Small fabrication shops, and workshops that train welders, buy this machine from a catalogue. They weld frames, brackets and tube work in batches of ten to a few hundred, and cannot spare a person to hold the torch all day. They need an enclosed robotic welding cell: an arm that welds parts clamped on a table or turned by a positioner, with guards that keep people and arc apart. One operator loads it from the front, by hand or with a crane.

The cell comes through a workshop door on a fork truck, stands on an ordinary concrete floor under the shop's own fume hood, and must weld on the day it arrives. It lives with spatter, grinding dust and knocks. A fitter must be able to kneel beside the arm to service it. Motors and gear units should be catalogue items, each replaceable alone.

The maker is a machine builder with a sheet-metal and welding shop. It has no money for hard dies or moulds, and two fitters build each cell.

| Need | Target or limit |
|---|---|
| Yearly volume | 120 |
| Fixtures on the table | up to 1.0 × 0.7 m, 1,000 kg; Ø28 holes at 100 mm pitch |
| Table height | 700 to 900 mm |
| Turned parts | 250 kg, 550 mm across, centre of mass within 75 mm of the axis; half a turn in 2 s |
| Tool load on the arm | 6 kg |
| Repeatability | ±0.15 mm |
| Welding | MIG/MAG, up to 300 A |
| Space, doors shut | 2.0 m wide, 2.7 m deep, 2.5 m high |
| Mass, empty | 1,300 kg at most |
| Truck forks | 160 × 70 mm, 2.4 m long, adjustable apart |
| Kneeling fitter | 1,000 N |
| Supply | 400 V, three phases, 63 A |
| Safety | ISO 10218-2; an opened guard stops arc and motion |
| Works cost | €60,000 |

**Design reasoning**

**One base, one station**

Welding on the day of arrival settles the first question. Table, arm, positioner and power source must share one rigid base, or every move means teaching the programs again. I weld that base from S235 hollow section: 100 × 100 × 5 beams on 80 × 80 × 4 legs.

A second loading station would let the arm weld while the operator loads. It also adds another 0.8 m of table to a cell that is already 2.36 m deep, and the limit is 2.7 m. So there is one station, and the arm waits during loading.

The fixture plate is 1,200 × 800 × 14 mm, S355, with 96 bores and its top at 800 mm. It spans 620 mm between rows of spacers. Taking only the metal between the bores, 1,000 kg spread evenly gives 9,810 × 620 / 8 = 760 Nm over 28 cm³, or 27 MPa. Strength is ample, but the same strip sags about 0.7 mm. Heavy fixtures must therefore be taught under load.

**Where the arm stands**

Beside the table, the widths add up to 1,200 for the plate, 310 for the positioner's bay, 370 for the turret and 130 for the main switch: 2,010 mm before any clearance. That is too wide. The arm goes behind the table, 1,350 mm from the front edge.

Its links are 160 mm out, 580 mm up the lower arm, and 180 by 682 mm to the wrist, so the wrist centre reaches 160 + 580 + 705 = 1,445 mm. The plate's far corner is 1,477 mm away. With a 45° torch and the nozzle vertical, the wrist stays about 280 mm short of the work, so it needs some 1,200 mm.

On top of the deck, the arm's elbow would rise to about 2,280 mm with the lower arm upright, over the 2,230 mm guard. I sink the base under the deck, on a plate 181 mm lower, and the elbow then stays near 2,100 mm. The plugs also lie out of the spatter, behind a hatch in the rear wall.

Welding distorts the frame, so the robot plate is faced as a loose piece. It sits on four welded bushes with peelable shims. The deck rests on 40 mm tube: a kneeling fitter in the middle of the 1,110 mm span makes 278 Nm over 6.3 cm³, or 44 MPa. Behind the arm a 2 mm filler closes the deck's slot. A knee in the middle of its 320 mm span makes 80 Nm, which would fold the bare sheet at over 900 MPa. The turret turns 2 mm above it, so a 6 mm plate is welded on from below: 80 Nm over 0.73 cm³ is 110 MPa.

**Torque, axis by axis**

I estimate the lower arm at 13 kg, elbow with feeder 24, forearm 13, wrist 5, and put the 6 kg tool load 150 mm beyond the flange. Stretched out at the worst angle, the second axis holds about 48 kg·m, or 470 Nm. A 4.8 Nm motor through 120:1 gives 576 Nm before losses; I rate it at 490. At its worst angle the third axis needs about 160 Nm of 235, the fourth about 20 of 33, the fifth 16 of 21. The sixth needs 6 Nm of 20 with the load 100 mm off its axis. The first axis has no weight to lift. Reaching 240°/s in 0.4 s with some 65 kg·m² takes about 680 Nm of its 1,200 Nm peak.

The second axis has little to spare, so the moving links are A356 aluminium. Iron would be 2.7 times as heavy. The base does not move and is cast iron. At 120 a year, sand casting needs only patterns, whereas dies are ruled out. The castings get draft and 3 mm of machining stock, and most get holes by which they are screwed down for milling.

Cycloidal and strain wave reducers keep play low. The first axis needs a hollow centre for cables, so its motor drives through a spur pair. That pair's 0.12 mm backlash, at 78 mm radius and divided by 32.5, is 0.07 mm at full reach. The positioner uses the same reducer and gears, which saves a set of spares.

The sixth axis is the awkward one. Its motor sits in the forearm and drives through a belt, a shaft inside the fifth axis and mitre gears. The hollow reducer with an offset input that this needs is in no catalogue and must be built to order.

**Turning the work without burning a bearing**

Kept wholly inside the wall, the 355 mm long positioner would put its faceplate 285 mm further over the table. A bay on the right takes its rear instead. The axis is 319 mm above the plate.

A 250 kg part 75 mm off centre needs 184 Nm; the drive gives 205 continuously. Starting in 0.3 s adds about 95 Nm, against a 600 Nm peak. Half a turn at 150°/s takes about 1.5 s.

Welding current must not return through the reducer's bearing. A laminate cup, bushes and two ceramic pins insulate the faceplate, and a hollow shaft leads the current to a copper ring and a sprung brush. The pins pass the peak torque: 600 / 0.12 = 5 kN each.

**Guard and doors**

A lifting door 1,220 mm high would rise to 3.45 m. Two hinged doors stay under 2.5 m. Doors reaching down to the frame at 770 mm would strike the operator box, whose top is at 785 mm, when folded against the bay, so they end at 1,010 mm and a drop flap closes the rest. The top is open to the fume hood, and the header comes off with two star knobs for the crane. Slotted aluminium profile makes the door frames without welding; the rear walls are folded 2 mm steel. The panels are opaque, so the operator cannot watch the arc.

Coded switches for both doors and the flap drop two contactors. These cut motor power and brake supply, and stop the power source. Even at peak torque, though, the first axis takes 65 × 4.2 / 1,200 = 0.23 s to stop, and a hand at 1.6 m/s gets 0.37 m in. With the contactors open only the holding brakes act, and the stop takes longer: either it must be worked out from their torque, or the contactors must drop only after the motors have braked. Doors and flap need locks that open only at standstill, and the doors a release on the inside for a fitter who is shut in. The header lifts off and the flap drops, so where the locks stand, and how their leads follow, has still to be worked out.

**Lifting**

Forks enter from the front and pass under both end beams. At 1,300 kg each beam takes 6.4 kN at two points 370 mm from the legs. The positioner moves the centre of mass some 90 mm to the right, so about 3.7 kN comes down the right leg. With hinged ends that is 1.4 kNm on the 4.6 cm³ left above the openings: about 300 MPa, past yield. The ends are therefore welded to the legs and gusseted. Even the whole moment makes only about 49 MPa in a leg. With its ends held, the beam still carries about 0.54 kNm over the right fork. In 4 mm sheet that would be 170 MPa, which leaves little for jolts, so the beams are 6 mm, for about 120 MPa.

**Cables, assembly, service**

Motor, encoder, welding, feeder and gas lines rise through the first axis in a fixed tube, then follow the lower arm in a 36 mm hose. The torch cable runs through the fourth and sixth axes. The power source rises to 790 mm, above the 770 mm frame, so no cross beam stands over it and it slides in from the rear.

The frame is welded, painted and given its rivet nuts. The power source and controller go in, then the arm, built aside, then deck, plate, walls, positioner, doors and cables. Each belt is tensioned by sliding its motor in slots, and the large reducers have grease nipples.

**Where each target stands**

- Volume of 120: no dies or moulds stand in its way, but ten cells a month aren't shown until the fitters' hours per cell are worked out.
- Fixtures: met for size, holes and, with the load spread, strength; reach around a mounted positioner is to be tested.
- Table height: met, 800 mm.
- Turned parts: met for torque, time and swing (600 mm over the positioner's seat); the ceramic pins and the overhung load are to be tested.
- Tool load, 6 kg: to be tested; on estimated masses the second axis has only 4 % to spare at full stretch.
- Repeatability: to be tested.
- Welding at 300 A: met by rating (torch 350 A, source 400 A); heating over a shift is to be tested.
- Space: met, about 1.74 × 2.36 × 2.27 m over switch handle, spool and conduit eye.
- Mass: met by estimate, about 1,100 kg.
- Forks: met for size, 220 mm wide and 92 mm above the floor, and by the sum for strength, about 120 MPa; a proof lift is still to be done.
- Fitter: met for the tubes, 44 MPa, and for the filler behind the arm, 110 MPa; the 3 mm deck between the tubes is to be tested, and so is kneeling in the 390 mm between turret and deck edge.
- Supply: met; source and controller have 32 A and 16 A breakers.
- Floor: met for pressure; cell, fixture and turned part, 2,550 kg, on only two of the 100 × 150 mm feet make 0.8 MPa, and concrete bears some 20. The feet have no levelling screws, so levelling with shims under them, and welding on the day of arrival, are to be tried after a truck journey.
- Spatter, dust and knocks: the controller has a fan filter and a door seal; hose, cables and power source are to be tested in a working shop.
- Catalogue drives: missed at the sixth axis; the fifth axis's reducer needs a bearing seat in its hollow input, and the spur gears of the first axis and the positioner are made to drawing. Will the buyer accept these, if the maker stocks spares? Each motor and reducer has its own screws, but some reducers come out only after the link in front of them; changing each alone is to be tried on the first arm.
- Safety: missed until the guard locks and the axes have their stops; then to be tested by validation.
- Cost: not costed. Folded sheet, sand castings and the shared gear stage serve it; parts and hours must be priced against the €60,000 before release.

Some weak spots remain. Only the first axis has a hard stop; the others rely on soft limits. An overrun could break through the guard, so the second and third need stops too, sized for full speed. That of the first, a single M12 screw, is too weak: even in class 12.9 it shears at about 62 kN, so 65 × 4.2² / 2 = 573 J would need 9 mm of give, and steel on iron has hardly any. All three need buffers, whose stroke and room have still to be worked out. Stops alone cannot hold the arm in, since the wrist works out to some 1,200 mm and the side walls stand 650 mm from the first axis; the controller's two-channel safe zone must, and validation must prove it. Braking from full speed at peak torque carries the wrist up to 1.2 × 4.2 × 0.23 / 2 = 0.58 m further, so the zone allows only a speed from which the arm, with the controller's reaction counted in, still stops short of the wall; from a quarter of full speed the braking takes 0.04 m. The hose has not been checked with the lower arm far below level, so the safe zone stops it at level; the table's far corner needs it no lower than some 40° above that.

The model below still lacks the guard locks and the buffered stops. Next:

1. Guard locks and axis stops: release waits for both.
2. The buyer's answer on the drives: release waits for this too, since a no would change the arm.
3. The price of parts and the fitters' hours per cell: release waits for these as well.

design.py (build123d, millimetres) builds the pieces and their assembly, and ends with product, the parts list, where each made piece names the folder of its shop programs. Its other words: bodies: what moves as one, the first standing still; joins: how the copies of a body hold; joints: a tree, each at 0 in the pose drawn; stops: copies that meet at the end of a range; couples: gears, screws, belts and cables; cables: drawn only; order: each copy with the way it comes from, and how far; show: about six seconds of the product at work; carries: the load of its use; yearly: how many are made in a year; spec: the ratings, loads, sizes and flows of such a product; drives: what moves each axis; tools: tool points with their payload. Part 1 of 6:

FILE: design.py
"""Enclosed robotic welding cell: welded table, six-axis hollow-wrist arm, positioner, guard with two doors and a flap."""

import functools
import math
import re
from bisect import bisect
from collections import defaultdict, namedtuple
from contextlib import contextmanager
from itertools import accumulate
from types import SimpleNamespace as Sizes

from build123d import *


EDGE_BREAK = 0.3  # laser-cut metal is brushed on both faces before it is bent or coated; the broken edges are not drawn

# ---------------------------------------------------------------- table
HALF, DEPTH, TOP = 650, 2100, 770  # half the width, the depth, and the top of the frame
BEAM, BEAM_WALL, CAP = 100, 5, 4
BEAM_YS = (50, 700, 840, 1210, 1490)  # cross beams; the rear stays open for the power source
LEG, LEG_WALL, LEG_X, FOOT = 80, 4, 600, Sizes(wide=100, long=150, thick=10, toe=50)
FORK = Sizes(high=122, sheet=6, wide=220, clear=82, x=190)
GUSSET = Sizes(side=105, thick=6)
RAIL, RAIL_Z, RAIL_YS = 50, 145, (175, 760, 1350, 1950)
SHELF = Sizes(half=540, y0=160, y1=1995, thick=3)
LEDGE = Sizes(deep=50, high=40, top=763)
# The robot plate is faced as a loose piece, and bolted on four bushes that are welded into the cross beams; a shim on each takes up the frame's distortion
ROBOT_PLATE = Sizes(wide=480, deep=380, thick=19, bolt_x=210, shim=2)
SEAT_BUSH = Sizes(d=24.8, hole=25, collar=40, thick=3, long=BEAM + 5)
PLATE = Sizes(wide=1200, deep=800, thick=14, top=800, hole=28, pitch=100, chamfer=1)  # system 28 fixture grid: top face and bores are milled
PLATE_SCREWS = [(x, y) for x in (-450, 0, 450) for y in (80, 700)]
DECK = Sizes(half=578, y0=801, y1=1640, top=975, sheet=3, front=115, side=40, slot=320)
POST, POST_XS, POST_Y, DECK_POST_YS = 40, (-555, 0, 555), 827, (1090, 1560)
# A fitter kneels on the deck, so it lies on bearers: two across, and on each side of the arm one along and a wing behind it
BEARER = Sizes(half=570, x=290, wing=180, front_screw=550, rear_screw=485)
FILLER_PLATE = Sizes(half=155, front=100, rear=286, ring=165, thick=6)  # stiffens the deck filler from below, as the turret turns close above it; measured from the first axis
RISER_BOLT_Z, DECK_SCREW_Z = 843, 947
SKIRT = Sizes(inner=607, top=980, sheet=3)
SILL_TOP, SILL_HOLE_Z = 970, 835

# ---------------------------------------------------------------- guard
HEIGHT, SIDE_DEEP = 2230, 660
WALL = Sizes(sheet=2, flange=45, lip=25, rear_z0=800, rear_top=2220, rear_half=644)
HATCH = Sizes(half=260, z0=850, z1=1150, lap=24)  # in the rear wall, for the plugs and the cell in the base of the arm
HOOD = Sizes(half=598, top=1270, flange=30)  # the low cover at the rear
HOOD_POST_X, TIE_ZS, TIE_STUD = 570, (1005, 1115, 1225), 15  # three spacers tie each side wall to a post of the low cover
STAY = Sizes(wide=30, thick=8, front=(622, 770), rear=(60, 2072), end=15)
PROFILE = Sizes(side=40, corner=4, slot=8.2, lip=4.3, room=20, floor=7.7, core=6.8, void=5.5)  # slot 8 profile, 40 x 40
DOOR = Sizes(wide=646, z0=1010, gap=10, left=197, right=113, left_most=202, right_most=180)
PIN_X, PIN_Y, PIN_D, KNUCKLE, LEAF_T = 659, -5, 6, 15, 5
LEAF_END, LEAF_MID, LEAF_PLAY = 40, 80, 0.2
PANEL_T, PANEL_BITE = 3, 12
STRIP = Sizes(wide=80, high=1140, thick=2, pitch=355)
FLAP = Sizes(half=655, y=-55, z=765, z0=767, z1=965, sheet=2, lip=25, hinge_x=500, catch_z=950, buffer_z=738)
FLAP_HINGE = Sizes(half=45, middle=25, knuckle=13, pin=7, leaf=4, fixed=(35, -22), moving=(15, 33))  # the last two: where its screws stand
HANDLE = Sizes(x=170, screws=120, high=42)  # on the outside of each door
SWITCH_XS, CATCH_X, KNOB_X = (-95, 137), 24, 565
FLAP_SWITCH = Sizes(long=44, wide=25, high=18, face=-2)  # on the sill's rail; it opens when the flap is 1.5 degrees from home
BAY = Sizes(x1=960, y0=40, top=1420, floor=10, roof=2, arm_ys=(110, 560), arm=280, stub=160)
CABINET = Sizes(x0=-545, wide=520, y0=165, deep=580, high=400, feet=45, sheet=2, corner=10, door=16, seam=2, frame=20, opens=110)  # its lower corner is as round as the widest die for this sheet bends it
VENT = Sizes(xs=(140, 285, 430), z=50, count=16, pitch=7.5, wide=3.5, high=38)
SOURCE = Sizes(wide=710, deep=395, high=592, y0=1598)
OPERATOR = Sizes(x=826, top=785, wide=112, deep=80, upper=135, lower=52)
SPOOL = Sizes(d=300, wide=100, hub=51, z=1800, bolts=180, case=322, wall=3)

# ---------------------------------------------------------------- arm
ROBOT_Y, J2_OUT, J2_UP, LOWER_LONG, ELBOW_UP, FORE_LONG, FLANGE_OUT = 1350, 160, 460, 580, 180, 682, 85
POSE = Sizes(j1=-2.5, lean=57, pitch=-21.5, j5=-28.5)
STOCK, DRAFT, BLEND, LEAD = 3, 1.5, 4, 0.5  # machining stock, draft and inside radius of the castings, lead-in of the seats
MOTOR_W, CARRIER_W, CHEEK_W, HUB_W, HUB_SEAT_W = 30, 62, 67, 101, 123  # across the shoulder and the elbow, from the arm's middle plane
HEAD_ROOM, NIPPLE_W = 18, 42  # the motor's pilot bore also takes the heads of the carrier screws, and the grease from the nipple
CLOCK_PIN = Sizes(long=24, deep=13)  # a diamond pin clocks each carrier and each end of the lower arm on its pilot
# Servos: IEC flange squares, pilots and bolt circles.
SERVO_130 = Sizes(name="Servo 130", side=130, corner=26, long=185, flange=12, pilot=110, spigot=5, circle=145, shaft=22, out=45, key=6, screw="ISO4762 M8x25", rating="AC servo motor 1 kW 4.8 Nm 200 V, 5000 rpm at most, with oil seal, 24 V brake and 17-bit absolute encoder", grams=7000)
SERVO_100 = Sizes(name="Servo 100", side=100, corner=18, long=165, flange=10, pilot=95, spigot=3, circle=115, shaft=22, out=45, key=6, screw="ISO4762 M6x20", rating="AC servo motor 750 W 2.4 Nm 200 V, 5000 rpm at most, with oil seal, 24 V brake and 17-bit absolute encoder", grams=4000)
SERVO_60 = Sizes(name="Servo 60", side=60, corner=5, long=108, flange=6, pilot=50, spigot=3, circle=70, shaft=11, out=36, key=4, screw="ISO4762 M4x10", rating="AC servo motor 200 W 0.64 Nm 200 V, 6000 rpm at most, with long shaft, 24 V brake and 17-bit absolute encoder", grams=1300)
# The sealed reducer of the fourth axis takes about 0.85 Nm to start and 1.2 Nm at speed: (1.27 x 1.5 - 1.2) x 50 leaves 35 Nm at the joint.
SERVO_60_LONG = Sizes(name="Servo 60 long", side=60, corner=5, long=114, flange=6, pilot=50, spigot=3, circle=70, shaft=14, out=34, key=5, screw="ISO4762 M4x10", rating="AC servo motor 400 W 1.27 Nm 200 V, 6000 rpm at most, with long shaft, 24 V brake and 17-bit absolute encoder", grams=1600)
# Reducers, along z from the output face: (diameter, from, to) of case, flange and input
HOLLOW_RV = Sizes(name="Hollow reducer", out=160, long=98, body=(182, 7, 98), flange=(222, 70, 90), shaft=(64, 20, 109), bore=48, out_circle=120, case_circle=204, ratio=32.5, rating="hollow cycloidal reducer 490 Nm 32.5:1 with main bearing", grams=14600)
SHOULDER_RV = Sizes(name="J2 reducer", out=112, long=58, body=(130, 7, 58), flange=(170, 7, 39), shaft=(34, -12, 50), bore=0, out_circle=86, case_circle=150, ratio=121, rating="cycloidal reducer 600 Nm 121:1 with main bearing", grams=7000)
ELBOW_RV = Sizes(name="J3 reducer", out=92, long=54, body=(110, 7, 54), flange=(145, 7, 39), shaft=(34, -12, 46), bore=0, out_circle=70, case_circle=127, ratio=121, rating="cycloidal reducer 245 Nm 121:1 with main bearing", grams=4200)
ROLL_HD = Sizes(name="J4 reducer", out=100, long=55, body=(118, 8, 55), flange=(142, 8, 25), shaft=(52, 6, 114), bore=42, out_circle=72, case_circle=130, ratio=50, rating="hollow strain wave reducer size 32 50:1 with crossed roller bearing", grams=3100)
BEND_HD = Sizes(name="J5 reducer", out=60, long=32, body=(68, 4, 32), flange=(84, 22, 32), shaft=(22, 4, 47), bore=13, out_circle=48, case_circle=76, ratio=50, rating="hollow strain wave reducer size 17 50:1 with crossed roller bearing", grams=900)
TWIST_HD = Sizes(name="J6 reducer", out=84, long=30, body=(104, 3, 30), flange=(104, 3, 30), shaft=(8, 14, 78), bore=40, out_circle=63, case_circle=95, ratio=30, rating="hollow cycloidal reducer 30:1 with crossed roller bearing and offset crank input", grams=1200)
# Its output has the bolt circle, centring bore and pin hole of ISO 9409-1-63-4-M6, and ends short of the wrist by gap.
# A nose on its case fills the wrist's bore, shuts the mitre gears' grease room and carries a bearing next to the gear
# The bearing's inner ring slides onto the input's end (slide), so that no pressing force passes the crank.
TWIST_NOSE = Sizes(d=24, end=65, gap=1, slide=7.98)
ANVIL_WAY = 14.6  # through the fifth axis's output: a tube anvil backs the hollow input there while its bearing is pressed in; the largest abutment of a 688 bearing
GEAR = Sizes(module=1.5, wheel=104, pinion=28, wide=15, backlash=0.12, circle=74, hub=88, pilot=54, room=37, pad=63, way=52)
SEAL = Sizes(shaft=45, d=55, wide=7)  # DIN 3760 shaft seal, which shuts the grease room of the spur pair
GEAR_APART = GEAR.module * (GEAR.wheel + GEAR.pinion) / 2
MITRE = Sizes(module=1, teeth=20, face=4.5, hub=16, back=19, w=46)
BELT = Sizes(pitch=3, wide=9, thick=1.6, pulley=11, small=30, large=45, roll_small=48, roll_large=72, take_up=2)  # HTD 3M; each motor slides in slots to tension its belt
BASE = Sizes(foot=340, thick=25, bolts=280, drum=310, room=250, deck=80, carrier=95, top=180, box=260, box_half=90, box_top=150, way=44, dowel=(150, 112))  # under the deck
J1_STOP = Sizes(r=125, screw=12, angle=172, inner=116)  # a screw head under the turret meets a lug in the base
TURRET = Sizes(d=370, z0=185, rim=203, dome=232, head=100, fence=298, wall=12, junction=(68, -118), pad=236)
# The cowl in front of the shoulder motor: height, middle and radius of each level; its rim slopes from (y, z) to (y, z).
COWL, COWL_RIM = [(195, 4, -6, 170), (285, 22, -10, 170), (380, 66, -14, 170), (480, 100, -30, 160)], ((-40, 468), (190, 248))
# The lower arm: x, y from and to, w from and to, fullness outside and inside, parting.
LOWER_ROWS = [(-90, -90, 90, 98, 136, (3.5, 8), 112), (12, -90, 90, 98, 136, (3.5, 8), 112), (75, -74, 74, 98, 144, (4, 8), 112), (160, -54, 54, 98, 173, (6, 8), 112),
              (290, -50, 50, 98, 173, (6, 8), 112), (425, -52, 52, 98, 173, (6, 8), 112), (510, -66, 66, 98, 142, (4, 8), 112), (570, -78, 78, 98, 134, (3.5, 8), 112), (658, -78, 78, 98, 134, (3.5, 8), 112)]
LOWER = Sizes(trough=(132, 453), wide=50, mouth=80, waist=(70, 40), floor=107, room=(170, 415), face=170, cover=(160, 425), cover_wide=78, screw_in=45, screw_y=32)
HOSE = Sizes(d=36, bend=110, ball=42, neck=39)  # the harness hose, its least radius, and the balls and necks of its fittings
# Each fitting: the height of its ball, its spigot's length and tilt, and how far it is turned on its pad
HOSE_FITTINGS = {"Harness socket": Sizes(high=26, spigot=20, tilt=20, turn=45), "Harness elbow": Sizes(high=60, spigot=24, tilt=75, turn=-50)}
ELBOW = Sizes(rear=35, motor=70, front=130, web=(8, 62), head=79, ring=84, lobe=(122, -104), lobe_r=52, room=62, plate=5, cap=192.5, cap_r=47, cover=4)
FORE = Sizes(neck=110, wall=(195, 217), inner=79, parting=86, floor=87, seat=96, low_seat=86, plate=4, rim=136, hump=-58, j6_motor=(266, 82), j5_motor=(354, 75), lead_way=(310, -30), gland=(372, 80), tube=38, bend_belt=109, twist_belt=122, sheet=3)
FORE_SIDE = [(218, 107, 22), (214, -40, 18), (330, -82, -92), (FORE_LONG, 0, 54), (378, 76, 48)]  # outlines: x, y and radius of each corner
FORE_ROOM = [(232, 102, 18), (232, 60, 18), (FORE_LONG, 0, 45), (378, 78, 37)]
FORE_HUMP = [(224, 106, 27), (224, 66, 27), (380, 56, 26), (372, 91, 30)]
FORE_WELL = [(240, 108, 10), (240, 56, 10), (381, 46, 10), (381, 102, 10)]
# The plates of the wrist motors, with a slot at each of the first three corners
TWIST_PLATE, BEND_PLATE = [(225, 108, 8), (225, 56, 8), (288, 34, 8), (293, 106, 8)], [(332, 31, 8), (398, 42, 8), (398, 100, 8), (327, 100, 8)]
WRIST = Sizes(hub=47, inner=30, face=76, out=74, ring=59, back=45, seat=55, front=82, way=44, pocket=30, pocket_w=67, screw_w=62)
TORCH = Sizes(disc=115, disc_t=25, ring=84, sheet=6, bar=(36, 8), lug=40, sensor=(215, 292), screws=(232, 260), neck=326, knee=400, bend=45, radius=110,
              bore=34, spigot=5, floor=12, circle=66, inserts=(0, 90, 180, 248, 292), dowels=(22, 158), pins=((-9, 226), (9, 265)))

# ---------------------------------------------------------------- positioner; x runs from the faceplate's front into the bay
POS = Sizes(x=540, y=400, z=1119, half=165, front=45, foot=300, well=232, floor=100, seat=19, nipple=130)
FACEPLATE = Sizes(d=278, thick=22, recess=2, insulator=3, eye=90, eye_deep=8, counterbore=23, sunk=10.5, circle=250, inner=180, ring=15)  # d stays within the lathe's swing
SHAFT = Sizes(d=45, bore=35, mouth=36, end=200, flange=88, thick=5, circle=68, shrink=0.06)
BRUSH = Sizes(d=88, bore=48, ring=14, thick=14, circle=68, plate=8, pillar=60)
POS_HOOD = Sizes(long=182, half=148, up=150, down=290, sheet=2, pillars=[(x, y) for x in (-125, 125) for y in (133, -150)])
WORK = Sizes(tube=60, long=105, bar=10, turn=115, pitch=60, inward=27, skew=-10)

# ================================================================ modelling helpers
X, Y, Z = Vector(1, 0, 0), Vector(0, 1, 0), Vector(0, 0, 1)
CUT = Mode.SUBTRACT
PITCH = {3: 0.5, 4: 0.7, 5: 0.8, 6: 1, 8: 1.25, 10: 1.5, 12: 1.75, 16: 2}
CLEAR = {3: 3.4, 4: 4.5, 5: 5.5, 6: 6.6, 8: 9, 10: 11, 12: 13.5, 16: 17.5}
TAP_DRILL = {3: 2.5, 4: 3.3, 5: 4.2, 6: 5, 8: 6.8, 10: 8.5, 12: 10.2, 16: 14}
COUNTERBORE = {3: 6.5, 4: 8, 5: 10, 6: 11, 8: 15, 10: 18, 12: 20, 16: 26}
CAP_HEAD = {3: 5.5, 4: 7, 5: 8.5, 6: 10, 8: 13, 10: 16, 12: 18, 16: 24}
SOCKET = {3: 2.5, 4: 3, 5: 4, 6: 5, 8: 6, 10: 8, 12: 10, 16: 14}
BUTTON_HEAD = {3: (5.7, 1.65, 2), 4: (7.6, 2.2, 2.5), 5: (9.5, 2.75, 3), 6: (10.5, 3.3, 4), 8: (14, 4.4, 5), 10: (17.5, 5.5, 6)}
CLINCH = {4: (5.4, 7.9, 2), 5: (6.4, 8.7, 2), 6: (8.7, 11, 4)}  # shank, body and height
WASHERS = {6: ("Small washer", 6.4, 12, 1.6), 8: ("Washer", 8.4, 16, 1.6), 10: ("Large washer", 10.5, 20, 2), 12: ("Work washer", 13, 24, 2.5)}  # ISO 7089: bore, outside and thickness
RIVET_NUT = {6: (9, 16), 8: (11, 18), 10: (13, 21)}  # body and length as set
RIVET_PLAIN = 8  # a set rivet nut has no thread through the wall and its fold; each screw reaches one diameter or more past that
NUT_HIGH = 4.7  # ISO 4032 M5
HEX_HEAD = {5: (8, 3.5), 8: (13, 5.3), 10: (16, 6.4)}
REAM = 0.2  # the drill before a reamer is so much smaller
DIAMOND = Sizes(land=0.25, flank=30, under=0.04, bond=0.02)  # a diamond pin: its two lands as a part of the diameter, the angle of its flanks, how much its head is under size, and the play of a steel one's shank (f7) for retaining compound
# A hole: depth is that of the full diameter; a tapped one is drawn at its major diameter as deep as its thread.
Drilling = namedtuple("Drilling", "at way d depth tap thread sink flat ream pitch", defaults=(0, 0, 0, False, False, 0))
# A machined face or seat: round corners (point on the floor, radius), open toward way; a seat's mouth has a lead-in.
Seat = namedtuple("Seat", "way corners high mouth", defaults=(0,))
HOLES = defaultdict(list)


def polar(r, degrees, z=0.0, at=(0, 0)):
    return Vector(at[0] + r * math.cos(math.radians(degrees)), at[1] + r * math.sin(math.radians(degrees)), z)


def circle_of(d, count, z=0.0, start=0.0, at=(0, 0)):
    return [polar(d / 2, start + 360 * k / count, z, at) for k in range(count)]


def spread(first, last, count):
    return [first + (last - first) * k / (count - 1) for k in range(count)]


def across(way, at=(0, 0, 0)):
    """The plane that faces way."""
    way = Vector(way).normalized()
    side = Y if abs(way.X) > 0.9 else X
    return Plane(at, x_dir=side - way * side.dot(way), z_dir=way)


def band(corners):
    """An outline drawn like a belt round corners (x, y, radius), counter-clockwise; a negative radius is hollow."""
    if len(corners) == 1:
        return Face(Wire.make_circle(corners[0][2], Plane((*corners[0][:2], 0))))
    pairs = list(zip(corners, corners[1:] + corners[:1]))
    out = [math.degrees(math.atan2(b[1] - a[1], b[0] - a[0]) - math.acos((a[2] - b[2]) / math.dist(a[:2], b[:2]))) for a, b in pairs]
    edges = []
    for k, (a, b) in enumerate(pairs):
        sweep = (out[k] - out[k - 1]) % 360 - 360 * (a[2] < 0)
        if a[2]:
            edges.append(Edge.make_three_point_arc(*(polar(a[2], out[k - 1] + sweep * f, at=a) for f in (0, 0.5, 1))))
        edges.append(Edge.make_line(polar(a[2], out[k], at=a), polar(b[2], out[k], at=b)))
    return Face(Wire(edges))


def grown(corners, by):
    return [(x, y, r + by) for x, y, r in corners]


def oblong(x0, x1, y0, y1, r=0):
    return [(x0 + r, y0 + r, r), (x1 - r, y0 + r, r), (x1 - r, y1 - r, r), (x0 + r, y1 - r, r)]


def slab(corners, z0, z1, on=Plane.XY, draft=0, mode=Mode.ADD):
    """Extrudes an outline from z0 to z1, narrowing by its draft."""
    on = on.offset(z0)
    if z1 < z0:
        on, corners = Plane(on.origin, on.x_dir, -on.z_dir), [(x, -y, r) for x, y, r in corners[::-1]]
    return add(on * extrude(band(corners), abs(z1 - z0), Z, taper=draft, mode=Mode.PRIVATE), mode=mode)


def block(x0, x1, y0, y1, z0, z1, r=0, mode=Mode.ADD):
    return slab(oblong(min(x0, x1), max(x0, x1), min(y0, y1), max(y0, y1), r), z0, z1, mode=mode)


def disc(d, z0, z1, at=(0, 0), on=Plane.XY, mode=Mode.ADD):
    return slab([(*tuple(at)[:2], d / 2)], z0, z1, on, mode=mode)


def section_of(points):
    return Face(Wire.make_polygon([(r, 0, z) for r, z in points]))


def spin(points, on=Plane.XY, mode=Mode.ADD):
    """Revolves a half section (radius, z) about the plane's normal."""
    return revolve(on * section_of(points), Axis(on.origin, on.z_dir), mode=mode)


def ring(outer, inner, z0, z1, on=Plane.XY, mode=Mode.ADD):
    return spin([(inner / 2, z0), (outer / 2, z0), (outer / 2, z1), (inner / 2, z1)], on, mode)


def shapes_of(outlines, mode=Mode.ADD):
    """A smooth solid through (plane, outline) sections."""
    return loft([on * band(corners) for on, corners in outlines], mode=mode)


def inside_corners(builder):
    """The sharp inside edges that the last feature has left."""
    part, sides = builder.part, defaultdict(list)
    for side in part.faces():
        for edge in side.edges():
            sides[edge].append(side)

    def hollow(edge):
        at = edge.position_at(0.5)
        a, b = (side.normal_at(at) for side in (sides[edge] * 2)[:2])
        return a.get_angle(b) > 20 and part.is_inside(at + (a - b).normalized() * 0.3)

    return [edge for edge in builder.edges(Select.LAST) if hollow(edge)]


def fold(points, thick, start, end, axis, radius=None):
    """Bent sheet from start to end along an axis. points trace its outside in the other two coordinates, turning left."""
    on = {"x": Plane.YZ, "y": Plane.XZ, "z": Plane.XY}[axis]
    start, end = (-start, -end) if axis == "y" else (start, end)
    points, radius = [Vector(p) for p in points], radius or thick
    lefts = [Z.cross(b - a).normalized() for a, b in zip(points, points[1:])]
    sides = []
    for inset in (0, thick):
        edges, here = [], points[0] + lefts[0] * inset
        for corner, a, b in zip(points[1:], lefts, lefts[1:]):
            turn = math.copysign(1, a.cross(b).Z)
            r = radius + (thick - inset if turn > 0 else inset)
            middle = corner + (a + b) / (1 + a.dot(b)) * (inset + turn * r)
            arc = [middle - n * turn * r for n in (a, (a + b).normalized(), b)]
            edges += [Edge.make_line(here, arc[0]), Edge.make_three_point_arc(*arc)]
            here = arc[2]
        sides += [*edges, Edge.make_line(here, points[-1] + lefts[-1] * inset)]
    ends = [Edge.make_line(points[k], points[k] + lefts[k] * thick) for k in (0, -1)]
    return extrude(on.offset(start) * Face(Wire(sides + ends)), abs(end - start), on.z_dir * math.copysign(1, end - start))


def tray(x0, x1, y0, y1, thick, left=0, right=0, front=0, back=0, lip=0):
    """A sheet on z = 0 with flanges of those heights; lip turns their edges in."""
    bend = 2 * thick
    a, b, c, d = x0 + bend * bool(left), x1 - bend * bool(right), y0 + bend * bool(front), y1 - bend * bool(back)
    block(a, b, c, d, 0, thick)
    for high, edge, out, axis, start, end in ((left, x0, -1, "y", c, d), (right, x1, 1, "y", c, d), (front, y0, -1, "x", a, b), (back, y1, 1, "x", a, b)):
        path = [(edge - out * 3 * thick, 0), (edge, 0), (edge, high), (edge - out * lip, high)]
        lipped = lip and high > lip + bend
        if lipped:
            short = lip if axis == "y" and front else 0
            fold(path[::out], thick, start + short, end - short, axis)
            path[2] = (edge, high - bend - thick)
        if high:
            fold(path[:3][::out], thick, start, end, axis)


@functools.cache
def bit(d, depth, tap, thread, sink, flat, ream):
    """The room that a hole takes, down from z = 0."""
    r = (tap or d) / 2
    side = [(sink / 2, 0), (r, r - sink / 2)] if sink else [(r, 0)]
    if tap and thread < depth:
        side += [(r, -thread), (d / 2, -thread)]
    side += [(side[-1][0] if not sink else r, -depth)]
    if ream:
        d -= REAM
        side += [(d / 2, -depth)]
    return Solid.revolve(section_of([(0, 0), *side, (0, -depth - (0 if flat else 0.3 * d))]), 360, Axis.Z)


def drill(piece):
    """Cuts the holes that the fastenings below give this piece."""
    tools = [across(-h.way, h.at).location * bit(h.d, h.depth, h.tap, h.thread, h.sink, h.flat, h.ream) for h in HOLES[piece]]
    for flat in (True, False):
        if some := [tool for tool, h in zip(tools, HOLES[piece]) if h.flat == flat]:
            add(some, mode=CUT)


def seat_outline(seat):
    """A seat's floor plane, and its corners there."""
    on = across(seat.way, Vector(seat.way) * Vector(seat.corners[0][0]).dot(Vector(seat.way)))
    flat = [(*tuple(on.to_local_coords(Vector(p)))[:2], r) for p, r in seat.corners]
    turning = sum(a[0] * b[1] - a[1] * b[0] for a, b in zip(flat, flat[1:] + flat[:1]))
    return on, flat if turning >= 0 else flat[::-1]


def machine(seats):
    for seat in seats:
        on, corners = seat_outline(seat)
        if seat.mouth:
            x, y, r = corners[0]
            spin([(0, 0), (r, 0), (r, seat.mouth - LEAD), (r + LEAD, seat.mouth), (r + LEAD, seat.high), (0, seat.high)], on.shift_origin(on.from_local_coords((x, y))), CUT)
        else:
            slab(corners, 0, seat.high, on, mode=CUT)


def bore(way, floor, d, high, mouth=0):
    return Seat(way, [(Vector(floor), d / 2)], high, mouth)


def face(way, corners, level, high, on=Plane.XY):
    return Seat(way, [(on.from_local_coords((x, y, level)), r) for x, y, r in corners], high)


def involute_gear(teeth):
    """The outline of a 20 degree spur gear, with a tooth on +x."""
    pitch = GEAR.module * teeth / 2
    base, root, tip = pitch * math.cos(math.radians(20)), pitch - 1.25 * GEAR.module, pitch + GEAR.module
    roll = lambda r: math.tan(a := math.acos(min(base / r, 1))) - a
    half = lambda r: math.degrees((math.pi * GEAR.module - GEAR.backlash) / (4 * pitch) + roll(pitch) - roll(r))
    edges = []
    for k in range(teeth):
        up, down = ([polar(r, 360 * k / teeth + side * half(r)) for r in (root, pitch, tip)] for side in (-1, 1))
        edges += [Edge.make_three_point_arc(*up), Edge.make_line(up[2], down[2]), Edge.make_three_point_arc(*down[::-1]), Edge.make_line(down[0], polar(root, 360 * (k + 1) / teeth - half(root)))]
    return Face(Wire(edges))


def section(x, y0, y1, z0, z1, n, mid, slope, side):
    """The outline across X at x: y0 to y1 wide at height mid, z0 to z1 high. n: 2 an ellipse, 3 full, 6 nearly square; (above, below) if they differ. Both halves lean in from mid by slope, the draft."""
    y, half, edges = (y0 + y1) / 2, (y1 - y0) / 2, []
    for high, power in zip((z1 - mid, z0 - mid), n if isinstance(n, tuple) else (n, n)):
        if abs(high) < 1e-6:
            edges.append(Edge.make_line((x, y1, mid), (x, y0, mid)))
            continue
        lean = min(slope * abs(high), 0.6 * half)
        turns = [k * math.pi / 400 for k in range(401)]
        rise = [abs(math.sin(t)) ** (2 / power) if 0 < k < 400 else 0 for k, t in enumerate(turns)]
        fine = [Vector(x, y + (half - lean * r) * math.copysign(abs(math.cos(t)) ** (2 / power), math.cos(t)), mid + high * r) for t, r in zip(turns, rise)]
        run = [0, *accumulate((b - a).length for a, b in zip(fine, fine[1:]))]
        spots = [(bisect(run, s := run[-1] * k / 12) - 1, s) for k in range(1, 12)]
        points = [fine[0], *(fine[i] + (fine[i + 1] - fine[i]) * ((s - run[i]) / (run[i + 1] - run[i])) for i, s in spots), fine[-1]]
        ways = [Vector(0, -lean, way * high).normalized() * (run[-1] / 12) for way in (1, -1)]
        edges.append(Edge.make_spline(points, ways, parameters=list(range(13)), scale=False))
    return Wire([edges[side < 0], Edge.make_line((x, y0, mid), (x, y1, mid))] if side else edges)


def rounded(s, depth, how):
    """Rows that close the end s over depth: a "dome", a barrel about "y" or "z" (which narrows at its tip, for draft), or "flat" with an edge of that radius."""
    x, y0, y1, z0, z1, n, mid = s
    y, out = (y0 + y1) / 2, []
    for f in (0.12, 0.2, 0.3, 0.4, 0.5, 0.6, 0.7, 0.8, 0.87, 0.93, 0.97, 0.99, 1):
        fy, fz = {"dome": (f, f), "y": (1, f), "z": (f, 1 - (1 - f) ** 4 * 1.3), "flat": (1, 1)}[how]
        edge = abs(depth) * (1 - f) * (how == "flat")
        out.append((x + depth * (1 - math.sqrt(1 - f * f)), y + (y0 - y) * fy + edge, y + (y1 - y) * fy - edge, mid + (z0 - mid) * fz + edge, mid + (z1 - mid) * fz - edge, n, mid))
    return out


def even(rows):
    """Rows at even steps, on curves that pass through the given ones and never overshoot them: a loft through uneven sections bulges."""
    flat = [(*r[:5], *(r[5] if isinstance(r[5], tuple) else (r[5], r[5])), r[6]) for r in rows]
    steps = [math.hypot(b[0] - a[0], max(abs(v - u) for u, v in zip(a[1:5], b[1:5]))) for a, b in zip(flat, flat[1:])]
    rates = [[(v - u) / h for u, v in zip(a, b)] for a, b, h in zip(flat, flat[1:], steps)]
    slopes = [rates[0], *([2 * p * q / (p + q) if p * q > 0 else 0 for p, q in zip(a, b)] for a, b in zip(rates, rates[1:])), rates[-1]]
    out, count = [], min(max(round(sum(steps) / 15), 20), 40)
    for i in range(count):
        s, k = i * sum(steps) / (count - 1), 0
        while k < len(steps) - 1 and s > steps[k]:
            s, k = s - steps[k], k + 1
        t, h = s / steps[k], steps[k]
        r = [(1 + 2 * t) * (1 - t) ** 2 * a + t * (1 - t) ** 2 * h * p + t * t * (3 - 2 * t) * b + t * t * (t - 1) * h * q for a, b, p, q in zip(flat[k], flat[k + 1], slopes[k], slopes[k + 1])]
        out.append((*r[:5], (r[5], r[6]), r[7]))
    return out


def laid(rows, wall, start, end, past):
    rows = [(*r[:5], r[5] if len(r) > 5 else 2.5, r[6] if len(r) > 6 else (r[3] + r[4]) / 2) for r in rows]
    if wall:
        slope = lambda k, i: (rows[min(k + 1, len(rows) - 1)][i] - rows[max(k - 1, 0)][i]) / (rows[min(k + 1, len(rows) - 1)][0] - rows[max(k - 1, 0)][0])
        rows = [(r[0], *(r[i] + wall * math.hypot(1, slope(k, i)) * (1 if i % 2 else -1) for i in range(1, 5)), *r[5:]) for k, r in enumerate(rows)]
    for way, how in ((1, start), (-1, end)):
        first, rest = (rows[0], rows[1:]) if way > 0 else (rows[-1], rows[-2::-1])
        first = (first[0] + way * (wall if how else -past * bool(wall)), *first[1:])
        rows = ((rounded(first, way * max(how[0] - wall, 1), how[1]) if how else [first]) + rest)[::way]
    return even(rows)


def body(rows, wall=0.0, start=None, end=None, side=0, past=1.0, draft=1.5, at=Plane.XY):
    """A smooth solid along X through rows (x, y0, y1, z0, z1, n, mid); n and mid may be left off; mid = z0 (a flat bottom) is for solid bodies with square or dome ends only.
    start, end: (depth, "dome", "y", "z" or "flat") closes that end inside the first or last x, round or with an edge radius, and the next row lies further in than depth; None cuts it square and leaves it open.
    With wall: the room inside, which runs past an open end. side: 1 or -1 gives only what lies above or below mid; a room then reaches 1 past it, so that a half shell is the one less the other. at: where X, Y and Z lie."""
    rows = [(*r[:6], r[6] - side * bool(wall)) for r in laid(rows, wall, start, end, past)]
    near = [(rows[max(k - 1, 0)], rows[min(k + 1, len(rows) - 1)]) for k in range(len(rows))]
    steep = [min(math.hypot(1, max(abs(b[1] - a[1]), abs(b[2] - a[2])) / (b[0] - a[0])), 4) for a, b in near]
    return Solid.make_loft([at * section(*r, math.tan(math.radians(draft)) * s, side) for r, s in zip(rows, steep)])


# ================================================================ servos and reducers (bought)
def keyed(d, key, z0, z1, mode=Mode.ADD):
    """A shaft end with its DIN 6885 key toward +x, or the bore that takes it."""
    disc(d, z0, z1, mode=mode)
    block(0, d / 2 + 0.4 * key, -key / 2, key / 2, z0, z1, mode=mode)


def servo_rooms(s):
    """Along z from the flange: stator, brake and encoder, and the two bearings."""
    stack = (0.58, 0.1) if s is SERVO_60_LONG else (0.56, 0.17)
    return Sizes(bore=0.76 * s.side, rotor=0.42 * s.side, stator=(-stack[0] * s.long, -stack[1] * s.long), brake=(-0.8 * s.long, -0.68 * s.long), encoder=(-s.long + 5, -0.86 * s.long),
                 race=round(1.9 * s.shaft), width=round(0.5 * s.shaft), bearings=(-round(0.5 * s.shaft) - 1, -0.66 * s.long))


def make_servo_case(s):
    inside, half, relief = servo_rooms(s), s.side / 2, s.circle / 2 - 0.065 * s.side - 1
    with BuildPart() as p:
        with BuildSketch():
            RectangleRounded(s.side, s.side, 0.04 * s.side)
            Rectangle(2 * relief, 2 * relief, rotation=45, mode=Mode.INTERSECT)
        extrude(amount=-s.long)
        chamfer(p.faces().sort_by(Axis.Z)[0].edges(), 0.03 * s.side)
        block(-half, half, -half, half, -s.flange, 0, s.corner)
        disc(s.pilot, 0, s.spigot)
        for z in (inside.brake[0], inside.brake[1]):  # the seams of the end bell
            ring(2 * s.side, s.side - 1.5, z - 1, z, mode=CUT)
        disc(inside.bore, inside.encoder[0], inside.bearings[1] - 1, mode=CUT)
        disc(inside.bore, inside.bearings[1] + inside.width + 1, inside.bearings[0] - 1, mode=CUT)
        disc(s.shaft + 1, inside.encoder[0], s.spigot, mode=CUT)
        for z in inside.bearings:
            disc(inside.race, z, z + inside.width, mode=CUT)
        for z in SERVO_SOCKETS:  # keyed sockets for power with brake, and for the encoder, with their plugs
            if s.side == SERVO_60.side:
                block(half - 2, half + FLAT_PLUG, -FLAT_PLUG / 2, FLAT_PLUG / 2, z * s.long - FLAT_PLUG, z * s.long + FLAT_PLUG, 2)
            else:
                disc(0.2 * s.side, half - 2, half + 12, (0, z * s.long), Plane.YZ)
        drill(s.name + " case")
    return p.part


def make_servo_stator(s):
    inside = servo_rooms(s)
    with BuildPart() as p:
        ring(inside.bore, inside.rotor + 1, *inside.stator)
    return p.part


def make_servo_rotor(s):
    inside = servo_rooms(s)
    with BuildPart() as p:
        disc(s.shaft, inside.encoder[0] + 2, s.out)
        disc(inside.rotor, *inside.stator)
        keyed(s.shaft, s.key, s.spigot + 6, s.out)
    return p.part


def make_servo_bearing(s):
    inside = servo_rooms(s)
    with BuildPart() as p:
        ring(inside.race, s.shaft + 0.06, 0, inside.width)
    return p.part


def make_servo_brake(s):
    inside = servo_rooms(s)
    with BuildPart() as p:
        ring(inside.bore, s.shaft + 1, *inside.brake)
        ring(inside.bore, 0.8 * inside.bore, inside.brake[1] - 5, inside.brake[1] - 3, mode=CUT)
    return p.part


def make_servo_encoder(s):
    inside = servo_rooms(s)
    with BuildPart() as p:
        ring(inside.bore, s.shaft + 1, inside.encoder[0], inside.encoder[0] + 1.6)
        ring(0.55 * inside.bore, s.shaft + 1, *inside.encoder)
    return p.part


SERVO_SOCKETS, FLAT_PLUG = (-0.62, -0.88), 9  # the small plugs pass their holes one after the other


def race_of(r):
    """The main bearing between output and case, and the lip seal in front of it: outside, inside, from, to."""
    deep, z0 = (r.body[0] - r.out) / 4, r.body[1]
    wide = 4 if r is TWIST_HD else round(r.long / 5)
    return (r.out + deep, r.out - deep, z0 + 6, z0 + 6 + wide), (r.out + deep, r.out - 0.16 * deep, z0, z0 + 3)


def make_reducer_case(r):
    with BuildPart() as p:
        disc(*r.body)
        disc(*r.flange)
        if r is TWIST_HD:
            disc(TWIST_NOSE.d - 0.03, r.body[1], TWIST_NOSE.end, (MITRE.w, 0))
            chamfer(p.faces().sort_by(Axis.Z)[-1].edges(), LEAD)
            disc(15.99, TWIST_NOSE.end - 5, TWIST_NOSE.end, (MITRE.w, 0), mode=CUT)  # N7 seat for a 688 bearing
            disc(12, TWIST_NOSE.end - 6, TWIST_NOSE.end, (MITRE.w, 0), mode=CUT)
        disc(r.out + 0.2, 0, r.long, mode=CUT)
        for outer, _, z0, z1 in race_of(r):
            disc(outer, z0, z1, mode=CUT)
        if r is TWIST_HD:
            disc(r.shaft[0] + 0.1, *r.shaft[1:], (MITRE.w, 0), mode=CUT)
        drill(r.name + " case")
    return p.part


def make_reducer_output(r):
    outer, inner, z0, z1 = race_of(r)[0]
    with BuildPart() as p:
        disc(r.out, 0, r.long - TWIST_NOSE.gap * (r is TWIST_HD) if r.bore else r.shaft[2] - 0.1)
        chamfer(p.faces().sort_by(Axis.Z)[0].edges(), LEAD)
        ring(outer, inner - 0.06, z0 - 0.03, z1 + 0.03, mode=CUT)
        if r is TWIST_HD:
            ring(outer, r.out - 0.4, r.shaft[1] - 1, r.long, mode=CUT)
        else:
            disc(r.shaft[0] + 0.1, r.shaft[1] - 0.1, r.long, mode=CUT)
            disc(r.shaft[0] + 6.1, r.long / 2 - 0.1, r.long / 2 + 6.1, mode=CUT)
        if r.bore:
            disc(ANVIL_WAY if r is BEND_HD else r.bore, 0, r.long, mode=CUT)
        drill(r.name + " output")
    return p.part


def make_reducer_input(r):
    d, z0, z1 = r.shaft
    with BuildPart() as p:
        disc(d, z0, z1)
        if r is not TWIST_HD:
            disc(d + 6, r.long / 2, r.long / 2 + 6)  # the collar that locates it
        if r is HOLLOW_RV:
            disc(GEAR.hub, r.long + 1, z1)
            ring(GEAR.pilot, r.bore, z1, z1 + 5)
        elif r.bore:  # a flat for the pulley or the mitre gear
            block(d / 2 - 1, d, -d, d, z1 - BELT.pulley - 1, z1, mode=CUT)
        if not r.bore:
            disc(r.out - 1, z1, z1 + 4)  # the first gear stage
            keyed(SERVO_130.shaft, SERVO_130.key, z0, z0 + 27, CUT)
        elif r is not TWIST_HD:
            disc(r.bore, z0, z1, mode=CUT)
        if r is BEND_HD:
            disc(15.99, z1 - 5, z1, mode=CUT)  # N7 seat for a 688 bearing
        if r is TWIST_HD:
            ring(d + 1, TWIST_NOSE.slide, TWIST_NOSE.end - 6, z1, mode=CUT)
        drill(r.name + " input")
    return p.part


def make_reducer_ring(r, which):
    with BuildPart() as p:
        ring(*race_of(r)[which])
    return p.part


def pulley_d(teeth):
    return teeth * BELT.pitch / math.pi - 0.76


# Teeth, bore and key of each pulley; those without a key have a flat in the bore.
PULLEYS = {"Pulley 72": (BELT.roll_large, ROLL_HD.shaft[0], 0), "Pulley 48": (BELT.roll_small, SERVO_60_LONG.shaft, SERVO_60_LONG.key), "Pulley 30": (BELT.small, SERVO_60.shaft, SERVO_60.key),
           "Pulley 45 hollow": (BELT.large, BEND_HD.shaft[0], 0), "Pulley 45": (BELT.large, TWIST_HD.shaft[0], 0)}


def make_pulley(name):
    teeth, shaft, key = PULLEYS[name]
    d, rim = pulley_d(teeth), (BELT.pulley - BELT.wide) / 2 - 0.2
    with BuildPart() as p:
        with BuildSketch():
            Circle(d / 2)
            with PolarLocations(d / 2 - 0.3, teeth):
                Circle(0.9, mode=CUT)
        extrude(amount=BELT.pulley)
        for z in (0, BELT.pulley - rim):
            disc(d + 4, z, z + rim)
        if key:
            keyed(shaft, key, 0, BELT.pulley, CUT)
        else:
            disc(shaft, 0, BELT.pulley, mode=CUT)
            block(shaft / 2 - 1, shaft / 2 + 1, -math.sqrt(shaft), math.sqrt(shaft), 0, BELT.pulley)
        drill(name)
    return p.part


def make_belt(small, large, apart):
    wheels = [(0, 0, pulley_d(small) / 2 + 0.02), (apart, 0, pulley_d(large) / 2 + 0.02)]
    with BuildPart() as p:
        slab(grown(wheels, BELT.thick), 0, BELT.wide)
        slab(wheels, 0, BELT.wide, mode=CUT)
    return p.part


def make_mitre_gear():
    """Along z from the apex of its pitch cone."""
    r, m, shaft = MITRE.module * MITRE.teeth / 2, MITRE.module, TWIST_HD.shaft[0]
    slant, toe = math.sqrt(0.5), 1 - MITRE.face / (r * math.sqrt(2))
    spot = lambda up, side, f=1: Vector(r + up * slant, side, r - up * slant) * f
    tooth = [(-1.5 * m, -0.95 * m), (0, -0.72 * m), (m, -0.3 * m), (m, 0.3 * m), (0, 0.72 * m), (-1.5 * m, 0.95 * m)]
    heel_root, toe_root = spot(-1.25 * m, 0), spot(-1.25 * m, 0, toe)
    with BuildPart() as p:
        spin([(0, toe_root.Z), (toe_root.X, toe_root.Z), (heel_root.X, heel_root.Z), (MITRE.hub / 2, heel_root.Z + 1.6), (MITRE.hub / 2, MITRE.back), (0, MITRE.back)])
        with PolarLocations(0, MITRE.teeth):
            add(Solid.make_loft([Wire.make_polygon([spot(*t, f) for t in tooth]) for f in (toe + 0.01, 0.99)], ruled=True))
        disc(shaft, 0, MITRE.back, mode=CUT)
        block(shaft / 2 - 1, shaft / 2 + 1, -3, 3, 9, MITRE.back - 1)
        drill("Mitre gear")
    return p.part


def make_bearing_688(outer):
    with BuildPart() as p:
        if outer:
            ring(16, 10.7, 0, 5)
        else:
            ring(10.6, 8, 0, 5)
    return p.part


# ================================================================ arm
WHEEL_BORE = GEAR.pilot + 0.03


def make_centre_gear():
    with BuildPart() as p:
        extrude(involute_gear(GEAR.wheel), GEAR.wide, Z)
        disc(WHEEL_BORE, 0, GEAR.wide, mode=CUT)
        drill("Centre gear")
    return p.part


PINION = Sizes(wide=GEAR.wide + 2, hub=36, root=0.8, long=29, bore=SERVO_130.shaft + 0.03)
KEYWAY = oblong(0, PINION.bore / 2 + 0.5 * SERVO_130.key, -SERVO_130.key / 2 - 0.01, SERVO_130.key / 2 + 0.01, 0.5)  # for a DIN 6885 key


def make_pinion():
    with BuildPart() as p:
        extrude(involute_gear(GEAR.pinion), PINION.wide, Z)
        disc(PINION.hub, PINION.wide, PINION.long)
        fillet(inside_corners(p), PINION.root)
        disc(PINION.bore, 0, PINION.long, mode=CUT)
        slab(KEYWAY, 0, PINION.long, mode=CUT)
        drill("Pinion")
    return p.part


# The centre tube stands still in the first axis, and keeps the cables off the turning gear and out of its grease
# Its O-ring lies in a rebate of the collar and is squeezed by 20 % against the reducer's face, which also keeps the tube from turning.
CENTRE_TUBE = Sizes(bore=41, collar=59, rebate=52, thick=5, gland=2.8, recess=61, pilot=HOLLOW_RV.bore - 0.1, step=15, long=152, cord=3.5)


def centre_tube_profile(spare=0):
    t, r = CENTRE_TUBE, SEAL.shaft / 2
    return [(t.bore / 2 + LEAD, 0), (t.collar / 2, 0), (t.collar / 2, t.thick - t.gland), (t.rebate / 2, t.thick - t.gland), (t.rebate / 2, t.thick), (t.pilot / 2, t.thick), (t.pilot / 2, t.step),
            (r + spare, t.step), (r + spare, t.long - 1 - spare), (r - LEAD, t.long), (t.bore / 2 + LEAD, t.long), (t.bore / 2, t.long - LEAD), (t.bore / 2, LEAD)]


# The cables touch no metal in the first axis: they enter by a bush that stands still as they do there, and leave by a funnel that turns with them
CABLE_GUIDE = Sizes(bore=37, bush=43, long=12, lip=2.5, funnel=60, high=18, flare=10, z=244, screw_y=36, ear=4)


def make_cable_bush():
    g = CABLE_GUIDE
    with BuildPart() as p:
        ring(g.bush, g.bore, -g.long, 0)
        fillet(p.edges().group_by(Axis.Z)[0].sort_by(SortBy.LENGTH)[0], g.lip)
        ring(CENTRE_TUBE.bore + 0.04, g.bore, 0, g.long)
        fillet(p.edges().group_by(Axis.Z)[-1].sort_by(SortBy.LENGTH)[0], 1.5)
    return p.part


def make_cable_funnel():
    g = CABLE_GUIDE
    with BuildPart() as p:
        slab([(0, k * g.screw_y, 8) for k in (-1, 1)], 0, g.ear)
        disc(g.funnel, 0, g.high)
        disc(g.bore, 0, g.high, mode=CUT)
        low, high = p.edges().filter_by(GeomType.CIRCLE).filter_by(lambda e: abs(e.radius - g.bore / 2) < 0.01).sort_by(Axis.Z)
        fillet(high, g.flare)
        fillet(low, g.lip)
        drill("Cable funnel")
    return p.part


def make_o_ring(d, cord):
    with BuildPart() as p:
        Torus((d + cord) / 2, cord / 2)
    return p.part


BASE_WINDOW = oblong(-BASE.box_half + 18, BASE.box_half - 18, 14, BASE.box_top - 22, 10)
BASE_BOLTS = [Vector(x * BASE.bolts / 2, y * BASE.bolts / 2, BASE.thick) for x in (-1, 1) for y in (-1, 1)]
BASE_SEATS = [face(-Z, oblong(-BASE.box - 20, BASE.foot / 2 + 12, -BASE.foot / 2 - 12, BASE.foot / 2 + 12, 10), 0, 10),
              bore(Z, (0, 0, BASE.top), BASE.drum + 16, 10),
              bore(Z, (0, 0, BASE.carrier), HOLLOW_RV.out + 0.04, 12, 5),
              bore(Z, (0, 0, BASE.carrier + 5), HOLLOW_RV.out + 30, 10),
              bore(Z, (0, 0, BASE.carrier - CENTRE_TUBE.thick), CENTRE_TUBE.recess, 14),
              bore(-Z, (0, 0, BASE.deck), HOLLOW_RV.out_circle + 34, 10),
              *(bore(Z, p, 32, 8) for p in BASE_BOLTS)]


# Half the lug's width where the stop screw's head meets it, and at its foot.
LUG_HALF = J1_STOP.r * math.sin(math.radians(J1_STOP.angle)) - CAP_HEAD[J1_STOP.screw] / 2
LUG_FOOT = LUG_HALF + (TURRET.z0 - 0.9 * J1_STOP.screw - BASE.carrier + 2) * math.tan(math.radians(DRAFT))


@functools.cache
def base_casting():
    half, room = BASE.foot / 2, BASE.room / 2
    with BuildPart() as p:
        slab(oblong(-half, half, -half, half, 25), -STOCK, BASE.thick + 2, draft=DRAFT)
        slab([(0, 0, BASE.drum / 2)], -STOCK, BASE.top + STOCK, draft=DRAFT)
        fillet(inside_corners(p), BLEND)
        slab(oblong(-BASE.box - 5.5, -100, -BASE.box_half - 4, BASE.box_half + 4, 10), -STOCK, BASE.box_top, draft=1.2)
        fillet(inside_corners(p), BLEND)
        block(-BASE.box - 20, -BASE.box, -half, half, -10, BASE.top, mode=CUT)  # the core forms this face square
        spin([(0, BASE.carrier + 8), (88, BASE.carrier + 8), (96, BASE.carrier), (room + 6, BASE.carrier), (room + 12, BASE.carrier + 6), (room + 15, BASE.top + 5), (0, BASE.top + 5)], mode=CUT)
        slab(oblong(-room - 24, -J1_STOP.inner, -LUG_FOOT, LUG_FOOT, 5), BASE.carrier - 2, BASE.top + STOCK, draft=DRAFT)  # stop lug
        fillet(inside_corners(p), BLEND)
        spin([(0, -5), (room + 16, -5), (room + 13, BASE.deck - 4), (room + 7, BASE.deck + 2), (87, BASE.deck + 2), (82, BASE.deck - STOCK), (0, BASE.deck - STOCK)], mode=CUT)
        fillet(inside_corners(p), BLEND)
        slab(BASE_WINDOW, -BASE.box - 10, -BASE.drum / 2 - 8, Plane.YZ, mode=CUT)
        fillet(inside_corners(p), BLEND)
        slab(oblong(-50, 50, 18, BASE.deck - 10, 10), -BASE.box, -100, Plane.YZ, mode=CUT)  # cable way
        slab([(0, 0, BASE.way / 2 + 1)], BASE.carrier + 10, BASE.deck - 5, draft=2, mode=CUT)
    return p.part


def make_base():
    with BuildPart() as p:
        add(base_casting())
        machine(BASE_SEATS)
        drill("Base")
    return p.part


def make_connector_plate():
    with BuildPart() as p:
        block(-BASE.box_half + 4, BASE.box_half - 4, 4, BASE.box_top - 4, 0, 3, 6)
        x, y = MOTOR_PLUG.at
        block(x - MOTOR_PLUG.cut[0] / 2, x + MOTOR_PLUG.cut[0] / 2, y - MOTOR_PLUG.cut[1] / 2, y + MOTOR_PLUG.cut[1] / 2, 0, 3, 2, CUT)
        for d, at in ((24.5, WELD_PLUG), (10.5, GAS_PORT), (20.5, ENCODER_PLUG), (20.5, FEEDER_PLUG)):
            disc(d, 0, 3, at, mode=CUT)
        drill("Connector plate")
    return p.part

MOTOR_PLUG = Sizes(at=(15, 42), flange=(113, 43), cut=(82, 35), screws=(103, 32), hood=93, high=100)  # heavy-duty connector of size 16 B
WELD_PLUG, ENCODER_PLUG, FEEDER_PLUG, GAS_PORT = (-59, 47), (56, 84), (29, 110), (58, 114)


def make_gas_coupling():
    """Push-in bulkhead coupling for 6 mm hose."""
    with BuildPart() as p:
        spin([(2, -12), (5, -12), (5, 3), (7, 3), (7, 9), (5.5, 9), (5.5, 18), (2, 18)])
    return p.part


def make_nut(d, flats, high):
    with BuildPart() as p:
        with BuildSketch():
            RegularPolygon(flats / 2, 6, major_radius=False)
            Circle(d / 2, mode=CUT)
        extrude(amount=high)
    return p.part


def make_weld_plug():
    """Panel socket for the welding current, with the cable's plug in it."""
    with BuildPart() as p:
        spin([(0, -22), (7, -22), (7, -12), (12, -12), (12, 0), (17, 0), (17, 8), (14, 10), (14, 55), (10, 65), (0, 65)])
        block(-17, 17, -31, 31, 0, 4, 8)
        drill("Weld plug")
    return p.part


def make_base_plug():
    """Heavy-duty connector: bulkhead housing, insert and hood."""
    (long, wide), hood = (v / 2 for v in MOTOR_PLUG.flange), MOTOR_PLUG.hood / 2
    with BuildPart() as p:
        block(-long, long, -wide, wide, 0, 4, 3)
        block(-hood, hood, -wide, wide, 4, MOTOR_PLUG.high - 18, 6)
        chamfer(p.faces().sort_by(Axis.Z)[-1].edges(), 4)
        disc(30, MOTOR_PLUG.high - 18, MOTOR_PLUG.high)
        block(1 - MOTOR_PLUG.cut[0] / 2, MOTOR_PLUG.cut[0] / 2 - 1, 1 - MOTOR_PLUG.cut[1] / 2, MOTOR_PLUG.cut[1] / 2 - 1, -15, 0, 3)
        drill("Base plug")
    return p.part


ROUND_PLUG = [(0, -14), (10, -14), (10, 3), (12.5, 3), (12.5, 14), (13, 14), (13, 32), (11, 34), (11, 62), (8, 70), (0, 70)]  # M23 panel socket with its plug
BATTERY_BOARD, BRAKE_BOARD, BOARD_T, CELL_HOLDER, BATTERY_PLUG = (80, 48), (150, 80), 1.6, -32, (33, 0)


def board_holes(size):
    return [(x * (size[0] / 2 - 5), y * (size[1] / 2 - 5)) for x in (-1, 1) for y in (-1, 1)]


def make_board(size, pegs=()):
    with BuildPart() as p:
        with BuildSketch():
            Rectangle(*size)
            with Locations(*board_holes(size), *pegs):
                Circle(1.6, mode=CUT)
        extrude(amount=BOARD_T)
    return p.part


STANDOFFS = {3: 4.2, 6: 8.7}  # thread and body


def make_standoff(d, long):
    with BuildPart() as p:
        ring(STANDOFFS[d], d, 0, long)
    return p.part


def gear_seats(way, at, motor, servo):
    """Where a hollow reducer, its gear pair and its servo meet a casting; at lies on the face for the reducer's flange, which looks toward way."""
    pad = motor - way * GEAR.pad
    return [bore(way, at - way * GEAR.room, HOLLOW_RV.body[0] + 0.12, GEAR.room + 8, GEAR.room), bore(-way, pad, servo.side * 1.4, 12),
            bore(way, at - way * (GEAR.room + SEAL.wide), SEAL.d, SEAL.wide + 4, SEAL.wide), bore(-way, pad + way * (servo.spigot + 1), servo.pilot + 0.04, 14, servo.spigot + 1), bore(-way, motor - way * 14, GEAR.way, GEAR.pad)]


def cheek_seats(out, at, reducer, servo, head, reach):
    """The two sides of the cheek that carries a pitch joint; out points to the lower arm."""
    half = servo.side / 2 + 2
    return [bore(out, at + out * CHEEK_W, 2 * head + 8, 14), bore(out, at + out * CARRIER_W, reducer.out + 0.04, 14, CHEEK_W - CARRIER_W),
            face(-out, oblong(-half, half, -half, half, servo.corner + 2), 0, reach, across(out, at + out * MOTOR_W)), bore(-out, at + out * (MOTOR_W + HEAD_ROOM), servo.pilot + 0.04, HEAD_ROOM + 6, HEAD_ROOM),
            bore(-out, at + out * (CARRIER_W + 1), reducer.shaft[0] + 6, 20)]


TURRET_SEATS = [bore(-Z, (0, 0, TURRET.z0), TURRET.d + 16, 10), *gear_seats(-Z, Vector(0, 0, TURRET.z0), Vector(-GEAR_APART, 0, TURRET.z0), SERVO_130),
                *cheek_seats(-Y, Vector(J2_OUT, 0, J2_UP), SHOULDER_RV, SERVO_130, TURRET.head, 14)]


@functools.cache
def turret_casting():
    r, (high, low), cheek = TURRET.d / 2, COWL_RIM, (MOTOR_W + CHEEK_W) / 2
    with BuildPart() as cowl:
        shapes_of([(Plane.XY.offset(z), [(x, y, radius)]) for z, x, y, radius in COWL])
        shapes_of([(Plane.XY.offset(z), [(x, y, radius - TURRET.wall)]) for z, x, y, radius in COWL], CUT)
        slab([(high[0], 200, 0), (low[0], 200, 0), (*low, 0), (*high, 0)], -10, 2 * r, Plane.YZ, mode=Mode.INTERSECT)
    with BuildPart() as upright:
        slab([(50, 215, 15), (150, 215, 15), (J2_OUT, J2_UP, TURRET.head)], 0, 100, Plane.XZ)
        slab([(-cheek - 27, 190, 0), (-cheek + 27, 190, 0), (-cheek + 20, 570, 0), (-cheek - 20, 570, 0)], 0, 300, Plane.YZ, mode=Mode.INTERSECT)
    with BuildPart() as fence:
        spin([(r - 17, 195), (r - 1.5, 195), (r - 4, TURRET.fence - 3), (r - 7, TURRET.fence), (r - 11, TURRET.fence), (r - 14, TURRET.fence - 3)])
        slab(oblong(-110, 2 * r, -2 * r, -cheek, 20), 190, 320, draft=DRAFT, mode=Mode.INTERSECT)
        slab([(-108, 290, 21), (-72, 290, 21), (-72, 320, 21), (-112, 320, 21)], 60, 2 * r, Plane.YZ, mode=CUT)  # notch in the fence
    with BuildPart() as p:
        spin([(0, TURRET.z0 - STOCK), (r, TURRET.z0 - STOCK), (r - 0.5, TURRET.rim - 2), (r - 3, TURRET.rim), (150, 214), (122, TURRET.dome - 2), (110, TURRET.dome), (0, TURRET.dome)])
        slab(oblong(-GEAR_APART - 68, -GEAR_APART + 68, -68, 68, 14), 195, TURRET.z0 + GEAR.pad + STOCK, draft=DRAFT)
        fillet(inside_corners(p), BLEND)
        slab([(*TURRET.junction, 31)], 195, TURRET.pad, draft=DRAFT)
        fillet(inside_corners(p), BLEND)
        for k in (-1, 1):  # bosses for the cable funnel
            slab([(0, k * CABLE_GUIDE.screw_y, 8)], TURRET.dome - 2, CABLE_GUIDE.z, draft=DRAFT)
            fillet(inside_corners(p), 2)
        slab(oblong(-32, 38, 146, 183, 8), 195, 276, draft=DRAFT)  # lug on the rim
        add(upright.part)
        fillet(inside_corners(p), 3)
        add([cowl.part, fence.part])
        slab([(0, 0, HOLLOW_RV.body[0] / 2 - STOCK)], TURRET.z0 - 5, TURRET.z0 + GEAR.room - STOCK, draft=2, mode=CUT)
        slab([(0, 0, HOLLOW_RV.bore / 2 + 1)], TURRET.z0 + GEAR.pad, TURRET.z0, draft=2, mode=CUT)
    return p.part


def make_turret():
    with BuildPart() as p:
        add(turret_casting())
        machine(TURRET_SEATS)
        drill("Turret")
    return p.part


def ball_of(name):
    """The middle of a hose fitting's ball; z runs along its spigot."""
    return Pos(0, 0, HOSE_FITTINGS[name].high) * Rot(HOSE_FITTINGS[name].tilt, 0, 0)


def make_hose_fitting(name):
    """The leads gather into the hose here; they enter at its back or through its foot."""
    fitting = HOSE_FITTINGS[name]
    with BuildPart() as p:
        disc(58, 0, 5)
        disc(HOSE.neck, 5, fitting.high)
        with Locations((0, 0, fitting.high)):
            Sphere(HOSE.ball / 2)
        disc(HOSE.neck, 0, fitting.spigot, on=Plane(ball_of(name)))
        drill(name)
    return p.part
